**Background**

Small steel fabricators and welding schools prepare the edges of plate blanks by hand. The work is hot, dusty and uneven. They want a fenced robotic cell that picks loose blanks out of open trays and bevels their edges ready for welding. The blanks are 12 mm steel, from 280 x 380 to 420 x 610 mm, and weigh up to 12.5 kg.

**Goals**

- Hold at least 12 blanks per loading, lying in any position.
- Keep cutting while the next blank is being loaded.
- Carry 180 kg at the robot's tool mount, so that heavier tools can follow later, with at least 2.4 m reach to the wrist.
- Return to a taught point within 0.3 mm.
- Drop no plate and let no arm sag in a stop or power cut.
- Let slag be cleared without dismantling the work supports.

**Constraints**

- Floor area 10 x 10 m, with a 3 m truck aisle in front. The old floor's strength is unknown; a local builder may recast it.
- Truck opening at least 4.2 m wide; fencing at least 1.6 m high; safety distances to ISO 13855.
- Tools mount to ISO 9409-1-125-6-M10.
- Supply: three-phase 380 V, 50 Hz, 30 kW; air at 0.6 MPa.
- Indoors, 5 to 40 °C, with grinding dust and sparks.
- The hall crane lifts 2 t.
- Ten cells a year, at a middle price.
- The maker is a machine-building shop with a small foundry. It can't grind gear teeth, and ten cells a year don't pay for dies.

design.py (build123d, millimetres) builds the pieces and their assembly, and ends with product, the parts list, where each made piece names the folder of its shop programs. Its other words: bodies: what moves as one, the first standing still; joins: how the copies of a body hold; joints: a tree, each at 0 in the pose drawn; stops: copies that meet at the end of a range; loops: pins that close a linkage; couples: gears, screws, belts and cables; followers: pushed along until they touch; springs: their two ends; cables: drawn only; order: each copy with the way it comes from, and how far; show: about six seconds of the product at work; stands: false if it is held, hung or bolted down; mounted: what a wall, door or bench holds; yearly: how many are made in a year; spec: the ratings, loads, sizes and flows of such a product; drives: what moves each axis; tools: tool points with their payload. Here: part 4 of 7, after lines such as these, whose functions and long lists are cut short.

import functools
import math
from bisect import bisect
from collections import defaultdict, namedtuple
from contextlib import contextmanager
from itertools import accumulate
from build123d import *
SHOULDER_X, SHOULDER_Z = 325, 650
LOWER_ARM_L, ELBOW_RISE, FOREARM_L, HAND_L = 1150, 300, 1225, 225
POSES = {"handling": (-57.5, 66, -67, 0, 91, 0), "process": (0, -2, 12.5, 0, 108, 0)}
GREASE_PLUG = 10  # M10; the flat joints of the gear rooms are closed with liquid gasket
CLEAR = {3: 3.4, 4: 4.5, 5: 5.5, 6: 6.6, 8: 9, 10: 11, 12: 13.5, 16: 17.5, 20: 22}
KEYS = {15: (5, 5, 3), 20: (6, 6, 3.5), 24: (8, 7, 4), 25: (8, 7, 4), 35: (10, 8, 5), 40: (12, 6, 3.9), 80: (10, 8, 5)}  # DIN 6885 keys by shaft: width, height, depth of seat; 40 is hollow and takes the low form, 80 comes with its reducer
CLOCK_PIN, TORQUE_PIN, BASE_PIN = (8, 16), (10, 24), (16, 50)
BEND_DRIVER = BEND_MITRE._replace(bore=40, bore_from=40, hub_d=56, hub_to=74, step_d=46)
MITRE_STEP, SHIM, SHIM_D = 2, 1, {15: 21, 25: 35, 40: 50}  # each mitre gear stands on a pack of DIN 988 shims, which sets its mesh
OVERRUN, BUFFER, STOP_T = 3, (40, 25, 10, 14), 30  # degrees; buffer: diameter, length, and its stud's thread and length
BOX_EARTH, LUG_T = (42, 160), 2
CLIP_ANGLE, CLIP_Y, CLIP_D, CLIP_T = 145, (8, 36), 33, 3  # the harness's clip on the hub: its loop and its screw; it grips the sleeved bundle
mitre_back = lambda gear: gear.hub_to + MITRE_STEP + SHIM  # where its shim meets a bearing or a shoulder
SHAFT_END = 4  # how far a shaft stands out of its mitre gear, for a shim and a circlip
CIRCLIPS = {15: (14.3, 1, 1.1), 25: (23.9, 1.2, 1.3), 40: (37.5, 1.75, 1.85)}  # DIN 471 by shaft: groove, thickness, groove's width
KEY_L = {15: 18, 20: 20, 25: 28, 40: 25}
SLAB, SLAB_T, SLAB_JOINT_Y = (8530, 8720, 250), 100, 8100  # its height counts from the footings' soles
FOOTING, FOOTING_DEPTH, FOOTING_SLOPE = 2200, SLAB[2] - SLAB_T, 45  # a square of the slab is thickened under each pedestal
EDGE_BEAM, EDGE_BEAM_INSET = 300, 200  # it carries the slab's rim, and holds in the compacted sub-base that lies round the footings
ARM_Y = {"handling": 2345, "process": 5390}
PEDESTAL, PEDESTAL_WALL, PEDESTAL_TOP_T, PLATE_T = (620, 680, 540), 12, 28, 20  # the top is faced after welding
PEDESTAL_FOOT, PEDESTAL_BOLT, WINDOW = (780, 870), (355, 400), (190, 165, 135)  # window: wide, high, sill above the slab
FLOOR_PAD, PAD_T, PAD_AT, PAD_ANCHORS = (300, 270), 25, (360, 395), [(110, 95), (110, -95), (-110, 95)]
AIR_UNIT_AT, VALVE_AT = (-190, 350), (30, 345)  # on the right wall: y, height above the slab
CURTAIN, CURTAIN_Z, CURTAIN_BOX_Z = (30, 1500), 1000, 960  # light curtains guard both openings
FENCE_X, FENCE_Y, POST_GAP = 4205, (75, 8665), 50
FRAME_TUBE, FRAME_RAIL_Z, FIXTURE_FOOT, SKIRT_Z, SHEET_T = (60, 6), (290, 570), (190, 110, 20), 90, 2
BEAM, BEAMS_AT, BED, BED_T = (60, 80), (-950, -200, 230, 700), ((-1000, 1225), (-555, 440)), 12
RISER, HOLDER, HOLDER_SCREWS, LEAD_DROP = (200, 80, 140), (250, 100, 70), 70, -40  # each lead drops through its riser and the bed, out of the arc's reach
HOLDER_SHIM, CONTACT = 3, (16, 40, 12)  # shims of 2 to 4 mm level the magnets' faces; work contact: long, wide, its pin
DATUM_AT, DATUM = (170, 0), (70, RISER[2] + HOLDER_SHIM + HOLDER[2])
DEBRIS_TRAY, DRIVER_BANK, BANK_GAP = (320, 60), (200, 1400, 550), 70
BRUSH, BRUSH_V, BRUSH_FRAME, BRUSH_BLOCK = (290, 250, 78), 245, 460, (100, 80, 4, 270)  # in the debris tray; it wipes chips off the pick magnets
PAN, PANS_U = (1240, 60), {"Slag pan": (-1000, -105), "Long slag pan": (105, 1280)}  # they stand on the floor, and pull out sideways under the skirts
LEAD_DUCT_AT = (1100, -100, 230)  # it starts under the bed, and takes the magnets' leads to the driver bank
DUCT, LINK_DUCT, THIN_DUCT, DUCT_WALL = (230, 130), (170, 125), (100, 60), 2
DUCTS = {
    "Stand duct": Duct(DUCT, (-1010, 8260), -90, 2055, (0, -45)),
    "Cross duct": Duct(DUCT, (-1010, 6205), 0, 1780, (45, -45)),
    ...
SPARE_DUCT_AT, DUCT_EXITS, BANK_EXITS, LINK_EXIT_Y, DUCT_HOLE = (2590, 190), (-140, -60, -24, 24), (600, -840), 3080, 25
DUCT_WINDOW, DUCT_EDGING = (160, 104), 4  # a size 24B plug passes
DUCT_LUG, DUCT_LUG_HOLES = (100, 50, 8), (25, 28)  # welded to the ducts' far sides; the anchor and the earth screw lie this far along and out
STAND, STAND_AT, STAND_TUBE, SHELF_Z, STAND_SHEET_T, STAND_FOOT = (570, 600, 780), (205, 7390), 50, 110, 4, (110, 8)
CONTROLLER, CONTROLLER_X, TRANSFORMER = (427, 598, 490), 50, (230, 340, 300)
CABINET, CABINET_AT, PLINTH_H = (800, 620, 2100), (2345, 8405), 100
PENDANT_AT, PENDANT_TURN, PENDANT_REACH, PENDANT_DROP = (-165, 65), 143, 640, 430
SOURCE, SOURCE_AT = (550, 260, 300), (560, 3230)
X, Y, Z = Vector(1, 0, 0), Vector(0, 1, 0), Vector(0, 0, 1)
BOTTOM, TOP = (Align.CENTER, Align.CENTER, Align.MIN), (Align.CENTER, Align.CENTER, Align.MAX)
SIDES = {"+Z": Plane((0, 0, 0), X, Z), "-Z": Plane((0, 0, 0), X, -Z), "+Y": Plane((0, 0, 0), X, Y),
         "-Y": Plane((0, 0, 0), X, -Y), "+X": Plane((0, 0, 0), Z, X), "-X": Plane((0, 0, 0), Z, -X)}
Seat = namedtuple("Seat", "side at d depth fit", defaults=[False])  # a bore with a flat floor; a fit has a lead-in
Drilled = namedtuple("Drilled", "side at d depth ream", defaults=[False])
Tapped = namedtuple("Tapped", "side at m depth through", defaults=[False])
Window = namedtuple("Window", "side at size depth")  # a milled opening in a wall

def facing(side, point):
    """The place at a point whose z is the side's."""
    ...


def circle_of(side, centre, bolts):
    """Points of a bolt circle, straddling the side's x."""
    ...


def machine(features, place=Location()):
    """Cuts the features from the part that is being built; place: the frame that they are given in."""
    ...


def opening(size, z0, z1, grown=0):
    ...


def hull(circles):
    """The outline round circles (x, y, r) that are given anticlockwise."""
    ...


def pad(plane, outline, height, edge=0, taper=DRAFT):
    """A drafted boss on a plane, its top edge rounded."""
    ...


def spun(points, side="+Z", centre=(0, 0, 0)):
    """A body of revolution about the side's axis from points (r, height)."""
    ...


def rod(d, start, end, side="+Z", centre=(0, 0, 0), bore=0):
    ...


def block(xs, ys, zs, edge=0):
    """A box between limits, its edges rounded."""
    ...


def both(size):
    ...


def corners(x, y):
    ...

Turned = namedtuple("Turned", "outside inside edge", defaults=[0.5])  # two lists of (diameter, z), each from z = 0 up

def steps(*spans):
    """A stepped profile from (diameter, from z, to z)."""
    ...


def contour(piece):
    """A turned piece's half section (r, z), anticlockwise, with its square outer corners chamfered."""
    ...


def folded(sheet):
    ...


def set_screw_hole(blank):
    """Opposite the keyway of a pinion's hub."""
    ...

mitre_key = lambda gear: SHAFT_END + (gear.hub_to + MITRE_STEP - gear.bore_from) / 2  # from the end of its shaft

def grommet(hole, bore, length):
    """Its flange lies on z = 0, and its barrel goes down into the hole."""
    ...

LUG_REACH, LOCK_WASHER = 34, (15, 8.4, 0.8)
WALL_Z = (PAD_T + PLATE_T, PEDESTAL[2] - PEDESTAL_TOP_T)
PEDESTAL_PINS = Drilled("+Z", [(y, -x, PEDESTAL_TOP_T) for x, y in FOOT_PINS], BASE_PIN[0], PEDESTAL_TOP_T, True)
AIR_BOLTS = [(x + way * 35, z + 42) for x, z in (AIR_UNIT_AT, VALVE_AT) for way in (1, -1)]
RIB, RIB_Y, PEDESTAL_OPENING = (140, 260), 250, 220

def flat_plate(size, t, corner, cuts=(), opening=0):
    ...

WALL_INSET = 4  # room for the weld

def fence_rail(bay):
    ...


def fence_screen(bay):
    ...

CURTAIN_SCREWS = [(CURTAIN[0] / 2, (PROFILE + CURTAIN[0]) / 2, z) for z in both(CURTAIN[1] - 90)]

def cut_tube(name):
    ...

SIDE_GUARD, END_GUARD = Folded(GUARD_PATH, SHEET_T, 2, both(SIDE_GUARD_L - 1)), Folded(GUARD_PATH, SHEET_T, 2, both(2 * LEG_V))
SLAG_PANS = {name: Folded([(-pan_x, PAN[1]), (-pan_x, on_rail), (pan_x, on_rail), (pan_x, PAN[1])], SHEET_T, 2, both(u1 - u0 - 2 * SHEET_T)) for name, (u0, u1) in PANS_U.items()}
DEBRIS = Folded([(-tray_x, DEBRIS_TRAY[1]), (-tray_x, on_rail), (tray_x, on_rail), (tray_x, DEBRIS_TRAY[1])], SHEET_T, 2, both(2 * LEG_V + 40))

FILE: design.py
def make_end_guard():
    with BuildPart() as guard:
        add(folded(END_GUARD))
    return guard.part


def make_slag_pan():
    with BuildPart() as pan:
        add(folded(SLAG_PANS["Slag pan"]))
    return pan.part


def make_long_slag_pan():
    with BuildPart() as pan:
        add(folded(SLAG_PANS["Long slag pan"]))
    return pan.part


def make_pan_side():
    return flat_plate(PAN, SHEET_T, 4)


def make_debris_tray():
    with BuildPart() as tray:
        add(folded(DEBRIS))
    return tray.part


def make_brush():
    return block(both(BRUSH[0]), both(BRUSH[1]), (BRUSH[2] - 30, BRUSH[2]))


def make_brush_frame():
    with BuildPart() as frame:
        add(block(both(BRUSH_BLOCK[3]), both(BRUSH_FRAME), (0, BRUSH[2] - 30)))
        add([block((x - 25, x + 25), (y - 30, y + 30), (0, BRUSH[2] - 8), 4) for x in (-85, 0, 85) for y in both(BRUSH[1] + 100)])
    return frame.part


DATUM_POST = Turned(steps((44, 0, DATUM[1] - 50), (DATUM[0], DATUM[1] - 50, DATUM[1])), steps((0, 0, DATUM[1])), 1)
DATUM_TAPS = [Tapped("-Z", [(0, 0, 0)], 12, 24)]


def make_datum_post():
    with BuildPart() as post:
        add(spun(contour(DATUM_POST)))
        machine(DATUM_TAPS)
    return post.part


HOLDER_GRIP, POLE = 26, (110, 44, 6)


def make_holder_magnet(shoe):
    """The pole shoes and the plain holders' faces lie in one plane."""
    length, width, height = *HOLDER[:2], HOLDER[2] - shoe
    with BuildPart() as magnet:
        Box(length, width, height, align=BOTTOM)
        chamfer(magnet.edges().filter_by(Axis.Y).group_by(Axis.Z)[-1], 14)
        add([block((x - 3, x + 3), both(width), (height - 6, height)) for x in (-96, 96)], mode=Mode.SUBTRACT)
        holes = [(way * HOLDER_SCREWS, 0, height) for way in (1, -1)]
        machine([Seat("+Z", holes, 18, height - HOLDER_GRIP), Drilled("+Z", holes, CLEAR[10], height)])
    return magnet.part


def make_work_contact():
    length, width, pin = CONTACT
    with BuildPart() as contact:
        add(block((HOLDER[0] / 2, HOLDER[0] / 2 + length), both(width), (0, HOLDER[2] - 20)))
        add(rod(pin, 0, HOLDER[2], centre=((HOLDER[0] + length) / 2, 0, 0)))
    return contact.part


def make_holder_shim():
    with BuildPart() as shim:
        with BuildSketch():
            with Locations((CONTACT[0] / 2, 0)):
                RectangleRounded(HOLDER[0] + CONTACT[0], RISER[1], 4)
            with Locations(*[(u, 0) for u in both(2 * HOLDER_SCREWS)], (LEAD_DROP, 0)):
                Circle(CLEAR[12] / 2, mode=Mode.SUBTRACT)
        extrude(amount=HOLDER_SHIM)
    return shim.part


def make_pole_shoe():
    return block(both(POLE[0]), both(POLE[1]), (HOLDER[2] - POLE[2], HOLDER[2]))


def make_lead_grommet():
    return grommet(CLEAR[12], 7, BED_T)


BANK_ANCHORS = [(150, y, 6) for y in both(DRIVER_BANK[1] + 60)]


def make_driver_bank():
    depth, width, height = DRIVER_BANK
    with BuildPart() as bank:
        add([block((0, depth), both(width), (80, height), 6), block((20, depth - 20), both(width - 60), (0, 82)), block((50, depth - 30), (-170, 130), (height - 2, height + 6))])
        add([block((depth - 2, depth + 16), (y - 25, y + 25), (height - 70, height - 8)) for y in (-520, -250, 250, 520)])  # lid catches
        add(block((12, depth - 12), both(width - 24), (95, height - 12)), mode=Mode.SUBTRACT)
        add(Pos(0, *LEAD_DUCT_AT[1:]) * block((0, 12), both(THIN_DUCT[0] - 4), both(THIN_DUCT[1] - 4)), mode=Mode.SUBTRACT)  # the leads' entry
        add(Pos(0, *LEAD_DUCT_AT[1:]) * block((12, 50), both(THIN_DUCT[0] + 20), both(THIN_DUCT[1] + 20)))  # their terminal block
        add(block((125, 175), both(width + 110), (0, 6)))  # floor strap
        machine([Drilled("+Z", BANK_ANCHORS, CLEAR[10], 6)])
    return bank.part


# ================================================================ ducts, controls and slab
cross_x = lambda k: (DUCT_EXITS + BANK_EXITS)[k] - DUCTS["Cross duct"].start[0]
AIR_LANE, CURTAIN_LANE = -56, 56
DUCT_HOLES = {  # where wire-ended cables and hoses leave
    "Stand duct": [Drilled("-Y", [(DUCTS["Stand duct"].start[1] - DUCTS["Rear duct"].start[1], -DUCT[0] / 2, (THIN_DUCT[1] - DUCT[1]) / 2)], DUCT_HOLE, DUCT_WALL)],
    "Cross duct": [Drilled("+Z", [(cross_x(k), 0, DUCT[1] / 2) for k in (4, 5)], DUCT_HOLE, DUCT_WALL)],
}
DUCT_DRAINS = {"Cross duct": [Drilled("+Z", [(cross_x(k), 0, DUCT_WALL - DUCT[1] / 2) for k in (4, 5)], 6.8, DUCT_WALL)]}  # under its upper holes
DUCT_WINDOWS = {
    "Cross duct": [Window("+Z", [((cross_x(0) + cross_x(1)) / 2, 0, DUCT[1] / 2)], DUCT_WINDOW, DUCT_WALL), Window("-Y", [(-DUCTS["Cross duct"].start[0], -DUCT[0] / 2, 0)], DUCT_WINDOW, DUCT_WALL)],
    "Link duct": [Window("+Z", [(LINK_EXIT_Y + 30 - DUCTS["Link duct"].start[1], 0, LINK_DUCT[1] / 2)], DUCT_WINDOW, DUCT_WALL)],
}
DUCT_TRAINS = [[("Stand", ""), ("Cross", "Stand"), ("Short", "Cross"), ("Cabinet", "Short"), ("Rear", "Stand"), ("Side", "Rear")], [("Post", ""), ("Table", "Post")], [("Branch", "")]]  # each run, and the one that it is welded to
DUCT_LUGS = {"Stand duct": (-1, [1500]), "Cross duct": (1, [700]), "Short duct": (1, [500]), "Cabinet duct": (1, [1400]),
             "Rear duct": (-1, [600, 2700]), "Post duct": (1, [900]), "Table duct": (1, [600]), "Branch duct": (1, [200, 900])}  # side, places
DUCT_LUG_CUTS = [Drilled("+Z", [(DUCT_LUG_HOLES[0], DUCT_LUG_HOLES[1] - DUCT_LUG[1] / 2, DUCT_LUG[2])], CLEAR[10], DUCT_LUG[2]),
                 Tapped("+Z", [(-DUCT_LUG_HOLES[0], DUCT_LUG_HOLES[1] - DUCT_LUG[1] / 2, DUCT_LUG[2])], 8, DUCT_LUG[2], True)]


def make_duct_grommet():
    return grommet(DUCT_HOLE, DUCT_HOLE - 2.5, 4)


def make_duct_edging():
    with BuildPart() as edging:
        add([opening(DUCT_WINDOW, -DUCT_WALL - 2, 0, 0.3), opening(DUCT_WINDOW, 0, 2, DUCT_EDGING)])
        add(opening(DUCT_WINDOW, -DUCT_WALL - 2, 2, -DUCT_EDGING), mode=Mode.SUBTRACT)
    return edging.part


def make_duct_lug():
    return flat_plate(DUCT_LUG[:2], DUCT_LUG[2], 5, DUCT_LUG_CUTS)


def duct(name):
    (w, h), length, mitres = DUCTS[name].section, DUCTS[name].length, DUCTS[name].mitres
    lead = [math.tan(math.radians(m)) * w for m in mitres]
    with BuildPart() as run:
        with BuildSketch(Plane.YZ.offset(-w)):
            RectangleRounded(w, h, 2 * DUCT_WALL)
            RectangleRounded(w - 2 * DUCT_WALL, h - 2 * DUCT_WALL, DUCT_WALL, mode=Mode.SUBTRACT)
        extrude(amount=length + 2 * w)
        with BuildSketch():
            Polygon((-lead[0], -w), (length - lead[1], -w), (length + lead[1], w), (lead[0], w), align=None)
        extrude(amount=h, both=True, mode=Mode.INTERSECT)
        machine([f for cuts in (DUCT_HOLES, DUCT_DRAINS, DUCT_WINDOWS) for f in cuts.get(name, [])])
    return run.part


STAND_ANCHOR, CONTROLLER_FEET, STACK_Y, STACK_REACH = 38, corners(CONTROLLER[0] / 2 - 75, 225), (-220, 220), 40
CONTROLLER_TAPS = [Tapped("-Z", [(x, y, 0) for x, y in CONTROLLER_FEET], 10, 20, True),
                   Tapped("-X", [(-CONTROLLER[0] / 2, y, z) for y in STACK_Y for z in (STACK_REACH, CONTROLLER[2] - STACK_REACH)], 8, 16, True)]
STAND_FOOT_HOLES = [Drilled("+Z", [(STAND_ANCHOR, STAND_ANCHOR, STAND_FOOT[1])], CLEAR[10], STAND_FOOT[1])]


def make_stand_foot():
    return flat_plate((STAND_FOOT[0], STAND_FOOT[0]), STAND_FOOT[1], 8, STAND_FOOT_HOLES)


def make_stand_top():
    return flat_plate(STAND[:2], STAND_SHEET_T, 5, [Drilled("+Z", [(CONTROLLER_X + x, y, STAND_SHEET_T) for x, y in CONTROLLER_FEET], CLEAR[10], STAND_SHEET_T)])


def make_stack_plate():
    return flat_plate((4 * STACK_REACH, 50), STAND_SHEET_T, 5, [Drilled("+Z", [(x, 0, STAND_SHEET_T) for x in (STACK_REACH, -STACK_REACH)], CLEAR[8], STAND_SHEET_T)])


def make_stand_shelf():
    return flat_plate((STAND[0], STAND[1] - 2 * STAND_TUBE - 10), STAND_SHEET_T, 5)


def make_controller():
    depth, width, height = CONTROLLER
    front = depth / 2
    with BuildPart() as controller:
        add(block((-front, front - 30), both(width), (12, height), 6))
        add(block((front - 32, front - 4), both(width - 12), (20, height - 8), 5))  # door
        add([block((x - 25, x + 25), (y - 25, y + 25), (0, 13)) for x, y in CONTROLLER_FEET])
        add([rod(84, front - 6, front + 14, "+X", (0, -215, 330)), block((front + 12, front + 36), (-227, -203), (285, 375), 4)])  # isolator
        add([block((front - 6, front + 12), (195, 245), (250, 310), 4), rod(26, front - 6, front + 6, "+X", (0, -215, 190))])
        add([block((front - 8, front), (20, 150), (z, z + 12)) for z in range(140, 400, 24)], mode=Mode.SUBTRACT)  # louvres
        for way in (1, -1):
            add(block((40, 130), (way * (width / 2 - 10), way * width), (370, 420)), mode=Mode.SUBTRACT)  # lifting grips
            add([block((30, 120), (way * (width / 2 - 1), way * (width / 2 + 2)), (24, 100)), block((0, 90), (way * (width / 2 - 85), way * (width / 2 - 8)), (height - 1, height + 2))])  # blanking plates
            add(block((-135, -131), (way * (width / 2 - 2), way * width), (30, height - 18)), mode=Mode.SUBTRACT)  # seam of the cooling duct
        add(block((front - 32, front + 2), both(width - 12), (height - 34, height - 8), 3))  # the door's drip lip
        machine(CONTROLLER_TAPS)
    return controller.part


def make_transformer():
    depth, width, height = TRANSFORMER
    with BuildPart() as transformer:
        add(block(both(depth), both(width), (0, height), 8))
        add([block((depth / 2 - 4, depth), (-90, 90), (z, z + 10)) for z in range(60, 240, 24)], mode=Mode.SUBTRACT)
    return transformer.part


CABINET_WALL, DOOR_T, DEVICE_RAIL_Z = 2, 22, (1100, 1500)
PENDANT_TAPS = [Tapped("+Z", [(PENDANT_AT[0] + x, PENDANT_AT[1] + y, CABINET[2]) for x, y in corners(55, 55)], 8, 14, True)]
CURTAIN_NUTS = [Tapped("-X", [(-CABINET[0] / 2, FENCE_Y[1] + y - CABINET_AT[1], CURTAIN_Z + z) for x, y, z in CURTAIN_SCREWS], 5, 12, True)]
MOUNTING_PLATE_Y = CABINET[1] / 2 - 60
DIN_RAIL, CABINET_ANCHORS = (35, 7.5), [(x, y, 6) for x, y in corners(350, 205)]
RAIL_DEVICES = {"Cell PLC": (260, 120, 110), "Safety relay": (90, 110, 115), "Vision computer": (180, 200, 120), "Earth terminal": (70, 60, 60), "Main isolator": (110, 130, 120), "Drive contactor": (55, 115, 130),
                "Drive breaker": (54, 90, 78), "Plasma breaker": (54, 90, 78), "Magnet breaker": (54, 90, 78), "Supply breaker": (36, 90, 78), "Power supply": (110, 125, 130),
                "Branch fuses": (32, 90, 110)}  # width, height, depth
RAIL_ROWS = (("Main isolator", "Drive contactor", "Drive contactor", "Drive breaker", "Plasma breaker", "Magnet breaker", "Supply breaker", "Power supply", "Branch fuses"),
             ("Cell PLC", "Safety relay", "Vision computer", "Earth terminal"))
RAIL_START, ISOLATOR_SHAFT = -335, 22  # the isolator is worked and locked from outside the fence, by a shaft through the rear wall
ISOLATOR_AT = (RAIL_START + RAIL_DEVICES["Main isolator"][0] / 2, CABINET[1] / 2, DEVICE_RAIL_Z[0] + 40)
HANDLE_SCREWS = corners(34, 34)
CABINET_NUTS = [*CURTAIN_NUTS, Tapped("+Y", [(ISOLATOR_AT[0] + x, ISOLATOR_AT[1], ISOLATOR_AT[2] + z) for x, z in HANDLE_SCREWS], 5, 12, True)]


def make_cabinet():
    width, depth, height = CABINET
    front = DOOR_T - depth / 2
    with BuildPart() as cabinet:
        add([block(both(width), (front, depth / 2), (PLINTH_H, height)), block(both(width - 6), (front - 10, depth / 2 - 3), (0, PLINTH_H))])
        add([block(both(width - 2 * CABINET_WALL), (front + CABINET_WALL, depth / 2 - CABINET_WALL), (PLINTH_H + CABINET_WALL, height - 16)),
             block(both(width - 60), (front, 0), (PLINTH_H + 30, height - 40)), block(both(width - 14), (front - 6, depth / 2 - 7), (0, PLINTH_H - 2))], mode=Mode.SUBTRACT)
        add(block(both(width), (MOUNTING_PLATE_Y, MOUNTING_PLATE_Y + 3), (PLINTH_H + 80, height - 100)))
        add([block(both(width - 100), (MOUNTING_PLATE_Y - DIN_RAIL[1], MOUNTING_PLATE_Y), (z - DIN_RAIL[0] / 2, z + DIN_RAIL[0] / 2)) for z in DEVICE_RAIL_Z])
        add(block((width / 2, width / 2 + 10), (-140, 180), (580, 1140)))  # filter hatch
        add(block((width / 2 + 8, width / 2 + 10), (-89, -85), (580, 1140)), mode=Mode.SUBTRACT)
        add([rod(16, z - 25, z + 25, centre=(width / 2 + 6, -146, 0)) for z in (860, 1100)])  # its hinges
        add([rod(24, height, height + 6, centre=(x, y + DOOR_T / 2, 0)) for x, y in corners(width / 2 - 25, (depth - DOOR_T) / 2 - 25)])  # the roof's screws
        add([block((-320, -200), (-100, 180), (90, 110)), block(both(width + 20), (-100, 115), (0, 70)), block((-300, -220), (200, depth), (0, 70))], mode=Mode.SUBTRACT)  # cable entries
        add([block((x - 45, x + 45), (y - 40, y + 40), (0, z)) for x, y, z in CABINET_ANCHORS])  # floor lugs, reached through the floor
        add([rod(10, -12, 0, f.side, p) for f in CABINET_NUTS for p in f.at])  # rivet nuts for the light curtain and the isolator's handle
        machine([*PENDANT_TAPS, *CABINET_NUTS, Drilled("+Y", [ISOLATOR_AT], ISOLATOR_SHAFT, CABINET[1] / 2 - MOUNTING_PLATE_Y), Drilled("+Z", CABINET_ANCHORS, CLEAR[12], 6), Drilled("+Z", [(x, y, PLINTH_H + 5) for x, y, z in CABINET_ANCHORS], 44, 10)])
    return cabinet.part

def make_cabinet_door():
    width, depth, height = CABINET
    with BuildPart() as door:
        add(block(both(width / 2 - 4), (-DOOR_T, 0), (PLINTH_H + 4, height - 4)))
        add(block(both(width / 2 - 8), (2 - DOOR_T, 0), (PLINTH_H + 6, height - 6)), mode=Mode.SUBTRACT)
    return door.part


def make_door_lock():
    return block((-24, 40), (-24, 0), both(110), 6)


def make_rail_device(width, height, depth):
    with BuildPart() as device:
        add(block(both(width), (-depth, 0), both(height), 3))
        add(block(both(width), (-DIN_RAIL[1], 0), both(DIN_RAIL[0])), mode=Mode.SUBTRACT)
    return device.part


def make_isolator_handle():
    with BuildPart() as handle:
        add([block(both(90), both(90), (0, 8)), rod(62, 8, 26), block(both(100), both(18), (24, 48), 5), rod(10, MOUNTING_PLATE_Y - CABINET[1] / 2, 0)])
        machine([Drilled("+Z", [(x, y, 8) for x, y in HANDLE_SCREWS], CLEAR[5], 8)])
    return handle.part


PENDANT_RISE = 150


def make_support_arm():
    with BuildPart() as arm:
        add([block(both(140), both(140), (0, 10)), rod(96, 8, PENDANT_RISE - 20)])
        machine([Drilled("+Z", [(x, y, 10) for x, y in corners(55, 55)], CLEAR[8], 10)])
        turn = Rot(0, 0, PENDANT_TURN)
        add(turn * block((-35, PENDANT_REACH + 35), both(60), (PENDANT_RISE - 40, PENDANT_RISE + 30), 10))
        add(turn * block((PENDANT_REACH - 30, PENDANT_REACH + 30), both(56), (PENDANT_RISE - PENDANT_DROP, PENDANT_RISE), 8))
        add(turn * rod(48, -30, 2, centre=(PENDANT_REACH, 0, PENDANT_RISE - PENDANT_DROP)))
    return arm.part


def make_operator_panel():
    with BuildPart() as panel:
        add(block(both(150), both(520), (-420, 0), 25))
        add([block((71, 80), (-200, 120), (-330, -60)), rod(48, -30, 0)], mode=Mode.SUBTRACT)  # touch screen, and the arm's spigot
    return panel.part


def make_alarm_lamp():
    with BuildPart() as lamp:
        add(pad(Plane.XY, hull([(0, 0, 58)]), 110, 35, 3))
    return lamp.part


def make_stop_button():
    return spun([(0, 0), (14, 0), (14, 16), (20, 18), (20, 26), (12, 32), (0, 33)], "+X")


SOURCE_CAP = 24


def make_plasma_source():
    length, width, height = SOURCE
    with BuildPart() as source:
        Box(length - 2 * SOURCE_CAP, width, height, align=BOTTOM)
        chamfer(source.edges().filter_by(Axis.X).group_by(Axis.Z)[-1], 30)
    return source.part


def make_source_frame():
    length, width, height = SOURCE
    with BuildPart() as frame:
        with Locations(*[(way * (length - SOURCE_CAP) / 2, 0) for way in (1, -1)]):
            Box(SOURCE_CAP, width + 4, height + 2, align=BOTTOM)
        chamfer(frame.edges().filter_by(Axis.X).group_by(Axis.Z)[-1], 30)
        with BuildSketch(Plane.XZ):  # handle
            with BuildLine():
                Polyline(*[(way * x, height + z) for way in (1, -1) for x, z in [(length / 2, 0), (length / 2 - 70, 62)][::way]],
                         *[(way * x, height + z) for way in (-1, 1) for x, z in [(length / 2 - 85, 36), (length / 2 - 45, 0)][::way]], close=True)
            make_face()
        extrude(amount=20, both=True)
    return frame.part


ANCHOR_DEPTH = {10: 90, 12: 90, 20: 170}  # of the sleeves, by thread; the pedestals' reach down into the footings
anchors = []  # (x, y, thread) of the sleeves that are set in the slab


def make_slab():
    with BuildPart() as slab:
        add(block(both(SLAB[0]), (0, SLAB[1]), (FOOTING_DEPTH, SLAB[2])))
        with BuildSketch(Plane.XY.offset(FOOTING_DEPTH)):
            with Locations(*[(0, y) for y in ARM_Y.values()]):
                Rectangle(FOOTING, FOOTING)
        extrude(amount=-FOOTING_DEPTH, taper=FOOTING_SLOPE)
        with BuildSketch():
            with Locations((0, SLAB[1] / 2)):
                Rectangle(*[side - 2 * EDGE_BEAM_INSET for side in SLAB[:2]])
                Rectangle(*[side - 2 * (EDGE_BEAM_INSET + EDGE_BEAM) for side in SLAB[:2]], mode=Mode.SUBTRACT)
        extrude(amount=FOOTING_DEPTH)
        add(block(both(SLAB[0]), (SLAB_JOINT_Y - 5, SLAB_JOINT_Y + 5), (SLAB[2] - 25, SLAB[2])), mode=Mode.SUBTRACT)
        machine(slab_sleeves())
    return slab.part


def slab_sleeves():
    return [Tapped("+Z", [(x, y, SLAB[2]) for x, y, size in anchors if size == m], m, ANCHOR_DEPTH[m], True) for m in sorted({a[2] for a in anchors})]


# ================================================================ pieces that differ in length only
def make_fence_rail_a():
    return fence_rail("A")


def make_fence_screen_a():
    return fence_screen("A")


def make_fence_rail_b():
    return fence_rail("B")


def make_fence_screen_b():
    return fence_screen("B")


def make_fence_rail_c():
    return fence_rail("C")


def make_fence_screen_c():
    return fence_screen("C")


def make_fence_rail_d():
    return fence_rail("D")


def make_fence_screen_d():
    return fence_screen("D")


def make_fence_rail_e():
    return fence_rail("E")


def make_fence_screen_e():
    return fence_screen("E")


def make_table_leg():
    return cut_tube("Table leg")


def make_table_long_rail():
    return cut_tube("Table long rail")


def make_table_short_rail():
    return cut_tube("Table short rail")


def make_tray_runner():
    return cut_tube("Tray runner")


def make_tray_block():
    return cut_tube("Tray block")


def make_fixture_leg():
    return cut_tube("Fixture leg")


def make_fixture_long_rail():
    return cut_tube("Fixture long rail")


def make_fixture_end_rail():
    return cut_tube("Fixture end rail")


def make_fixture_beam():
    return cut_tube("Fixture beam")


def make_holder_riser():
    return cut_tube("Holder riser")


def make_duct_foot():
    return cut_tube("Duct foot")


def make_lead_duct():
    return cut_tube("Lead duct")


def make_brush_block():
    return cut_tube("Brush block")


def make_stand_leg():
    return cut_tube("Stand leg")


def make_stand_long_rail():
    return cut_tube("Stand long rail")


def make_stand_short_rail():
    return cut_tube("Stand short rail")


def make_link_duct():
    return duct("Link duct")


def make_stand_duct():
    return duct("Stand duct")


def make_cross_duct():
    return duct("Cross duct")


def make_short_duct():
    return duct("Short duct")


def make_cabinet_duct():
    return duct("Cabinet duct")


def make_rear_duct():
    return duct("Rear duct")


def make_side_duct():
    return duct("Side duct")


def make_post_duct():
    return duct("Post duct")


def make_table_duct():
    return duct("Table duct")


def make_branch_duct():
    return duct("Branch duct")


# ================================================================ where the copies stand, what joins them, and the order in which they go together
places, bodies, joins, order = defaultdict(list), defaultdict(list, cell=[]), [], [[]]
joints, couples, followers, drives, loops, stops, springs, tools, cables = ([] for _ in range(9))
HERE, UP = Location(), [0, 0, 1]
SCREW_STANDARDS = {"Cap": "ISO4762", "Button": "ISO7380", "Hex": "ISO4017", "Sunk": "ISO10642", "Set": "ISO4026"}
screw_sizes = {}


def point(frame, *at):
    return [round(v, 3) for v in (frame * Pos(*at)).position]


def toward(frame, way):
    return [round(v, 6) for v in (frame * Pos(way)).position - frame.position]


def stand(piece, place, body="cell"):
    places[piece].append(place)
    bodies[body].append(f"{piece}-{len(places[piece])}")
    return bodies[body][-1]


def step(names, way, travel, **words):
    first = not any("put" in earlier for earlier in order[-1])
    order[-1].append({"put": names, **({} if first else words or {"from": way, "travel": travel})})


def put(piece, place, body="cell", way=UP, travel=400, on=(), how="weld", **words):
    """One copy, joined to those named in on."""
    name = stand(piece, place, body)
    step([name], way, travel, **words)
    joins.extend([name, other, how] for other in on)
    return name


def put_all(piece, where, body="cell", way=UP, travel=400, on=(), how="weld"):
    """Copies that don't touch each other, in one step."""
    names = [stand(piece, place, body) for place in where]
    step(names, way, travel)
    joins.extend([name, other, how] for name in names for other in on)
    return names


def put_unit(parts, way=UP, travel=400):
    """The parts (piece, place, body) of one bought unit."""
    names = [stand(*part) for part in parts]
    step(names, way, travel)
    return names


@contextmanager
def aside(name, way=UP, travel=400):
    """What is put in here is built aside, and then brought in as one."""
    order.append([])
    yield
    built = order.pop()
    order[-1].append({"group": name, "steps": built})
    step(["@" + name], way, travel)


def screws(m, length, frame, side, points, body="cell", kind="Cap", clear=5, then=None):
    """clear: how far their tips are lifted; then: the way on from there, if they don't come straight in."""
    piece = f"{kind} screw M{m}x{length}" + ", thread lock" * (body != "cell")  # all that ride on an arm have a locking patch
    screw_sizes[piece] = kind, m, length
    way = toward(frame, SIDES[side].z_dir)
    step([stand(piece, frame * facing(side, p), body) for p in points], way, length + clear, **({"path": [[(length + clear) * v for v in way], toward(frame, then)]} if then else {}))


def bolt_circle(bolts, frame, side, centre, body, clear=5):
    screws(bolts.m, bolts.length, frame, side, circle_of(side, centre, bolts), body, clear=clear)


def grease_plugs(holes, frame, body):
    for f in holes:
        way = toward(frame, SIDES[f.side].z_dir)
        put_all("Grease plug", [frame * facing(f.side, p) * Pos(0, 0, -2) for p in f.at], body, way, GREASE_PLUG + 5)


def set_screw(blank, frame, body):
    hole, = set_screw_hole(blank)
    screws(hole.m, 10, frame, "-X", [(-round(blank.inside[0][0]) / 2 - 10, 0, hole.at[0][2])], body, "Set")


def cover(piece, fixing, place, body, way, travel):
    """A nylon cover with its sleeves and screws."""
    with aside(f"{piece} {len(places[piece]) + 1}", way, travel):
        shell = put(piece, place, body)
        put_all(f"Sleeve M{fixing.m}x{fixing.grip}", [place * facing(fixing.side, p) for p in fixing.at], body, toward(place, SIDES[fixing.side].z_dir), fixing.grip + 5, [shell], "press")
    screws(fixing.m, fixing.length, place, fixing.side, fixing.at, body, fixing.kind)
    return shell


def dowels(f, frame, body, host):
    """Pressed half into the holes f: a pair of spring pins, or one diamond pin."""
    kind, (d, length) = ("Spring", TORQUE_PIN) if len(f.at) == 2 else ("Diamond", CLOCK_PIN)
    put_all(f"{kind} pin {d}x{length}", [frame * facing(f.side, p) * Pos(0, 0, -length / 2) for p in f.at], body, toward(frame, SIDES[f.side].z_dir), length, [host], "press")


def clip(d, place, body):
    put(f"Cable clip {d}", place, body, toward(place, Z), 20)
    screws(6, 14, place, "+Z", [(CLIP_Y[1], 0, CLIP_T)], body)


def buffer(place, body):
    put("Buffer", place, body, toward(place, Z), BUFFER[3] + 5)


key_name = lambda d: "Key {}x{}x{}".format(*KEYS[d][:2], KEY_L[d])


def put_key(d, place, body, end=None):
    """end: the way to the shaft's end, if the seat lies in a recess."""
    put(key_name(d), place, body, toward(place, X), 10, **({"path": [toward(place, X * (KEYS[d][2] + 0.5)), [60 * v for v in end]]} if end else {}))


def mitre(piece, gear, apex, body, shaft, key_z=None):
    """A mitre gear on its shims and key, under a circlip if its shaft stands out; the z of apex runs along the shaft."""
    d, off = gear.bore, toward(apex, -Z)
    put(f"Shim {d}", apex * Pos(0, 0, mitre_back(gear) - SHIM), body, off, 50)
    put_key(d, apex * Pos(0, 0, key_z or gear.bore_from - SHAFT_END + mitre_key(gear)), body, off)
    name = put(piece, apex, body, off, 50, [shaft], "glue")
    if gear is not BEND_DRIVER:
        put(f"Shim {d}", apex * Pos(0, 0, gear.bore_from - SHIM), body, off, 10)
        put(f"Circlip {d}", apex * Pos(0, 0, gear.bore_from - SHIM - CIRCLIPS[d][2]), body, off, 10, [shaft], "snap")
    return name


def lug(place, length):
    """A ring lug under a screw of its own; the washer's teeth bite through the paint."""
    put("Lock washer", place, way=toward(place, Z), travel=20)
    put("Cable lug", place * Pos(0, 0, LOCK_WASHER[2]), way=toward(place, Z), travel=20)
    screws(8, length, place, "+Z", [(0, 0, LOCK_WASHER[2] + LUG_T)])


def anchor(m, length, frame, points, then=None, clear=5):
    anchors.extend((*[round(v, 2) for v in point(frame, *p)[:2]], m) for p in points)
    screws(m, length, frame, "+Z", points, kind="Hex", clear=clear, then=then)


def hinge(name, on, moves, frame, axis=Z, **words):
    joints.append({"name": name, "type": "hinge", "on": on, "moves": moves, "at": point(frame, 0, 0, 0), "axis": toward(frame, axis), **words})


def bearing(size, place, inner, outer, way, travel):
    return put_unit([(f"Bearing {size} inner ring", place, inner), (f"Bearing {size} outer ring", place, outer)], way, travel)


def link_frames(arm):
    """Base, turret, lower arm, elbow, forearm, hand and flange."""
    q = POSES[arm]
    moves = [Pos(0, ARM_Y[arm], SLAB[2] + PEDESTAL[2]) * Rot(0, 0, -90), Rot(0, 0, q[0]), Pos(SHOULDER_X, 0, SHOULDER_Z) * Rot(0, q[1] - 90, 0), Pos(LOWER_ARM_L, 0, 0) * Rot(0, q[2] + 90, 0),
             Pos(0, 0, ELBOW_RISE) * Rot(q[3], 0, 0), Pos(FOREARM_L, 0, 0) * Rot(0, q[4], 0), Pos(HAND_L, 0, 0) * Rot(q[5], 0, 0)]
    return list(accumulate(moves, lambda a, b: a * b))


def build_pedestal(arm):
    floor = Pos(0, ARM_Y[arm], SLAB[2])
    flips = {(1, 1): HERE, (1, -1): Rot(180, 0, 0), (-1, 1): Rot(0, 180, 0), (-1, -1): Rot(0, 0, 180)}
    pads = [floor * Pos(0, 0, PAD_T * (sx != sy)) * flip * Pos(*PAD_AT) for (sx, sy), flip in flips.items()]
    put_all("Floor pad", pads, travel=60)
    anchor(20, 180, floor, [(sx * (PAD_AT[0] + x), sy * (PAD_AT[1] + y), PAD_T) for sx, sy in flips for x, y in PAD_ANCHORS])
    sides = {turn: floor * Rot(0, 0, turn) * Pos(0, WALL_INSET + PEDESTAL_WALL - PEDESTAL[turn % 180 == 0] / 2) * Plane.XZ.location for turn in (0, 180, 90, 270)}
    with aside(f"{arm} pedestal", travel=100):
        top = put("Pedestal top", floor * Pos(0, 0, WALL_Z[1]))
        walls = [put("Pedestal front" if turn % 180 == 0 else "Pedestal side", at, way=[0, 0, -1], travel=500, on=[top]) for turn, at in sides.items()]
        for wall, turn in zip(walls[2:], (90, 270)):
            joins.extend([wall, other, "weld"] for other in walls[:2])
            inside = floor * Rot(0, 0, turn + 90) * Pos(WALL_INSET + PEDESTAL_WALL - PEDESTAL[0] / 2, 0, WALL_Z[1])
            put_all("Pedestal rib", [inside * Pos(0, way * RIB_Y / 2 + PEDESTAL_WALL / 2) * Plane.XZ.location for way in (1, -1)], way=[0, 0, -1], travel=500, on=[top, wall])
        put("Pedestal foot", floor * Pos(0, 0, PAD_T), way=[0, 0, -1], travel=40, on=walls)
    screws(20, 40, floor, "+Z", [(x, y, WALL_Z[0]) for x, y in corners(*PEDESTAL_BOLT)], kind="Hex")
    for kind, (x, y, z) in zip(("Dowel", "Diamond pin"), PEDESTAL_PINS.at):
        put("{} {}x{}".format(kind, *BASE_PIN), floor * Pos(x, y, WALL_Z[1] + z - BASE_PIN[1] / 2) * Rot(0, 0, math.degrees(math.atan2(y, x))), travel=BASE_PIN[1], on=[top], how="press")
    for piece, at in (("Air unit", AIR_UNIT_AT), ("Air valve", VALVE_AT)):
        put(piece, sides[90] * Pos(*at, PEDESTAL_WALL), way=[1, 0, 0], travel=60)
    screws(6, 16, sides[90], "+Z", [(x, z, PEDESTAL_WALL + 4) for x, z in AIR_BOLTS])
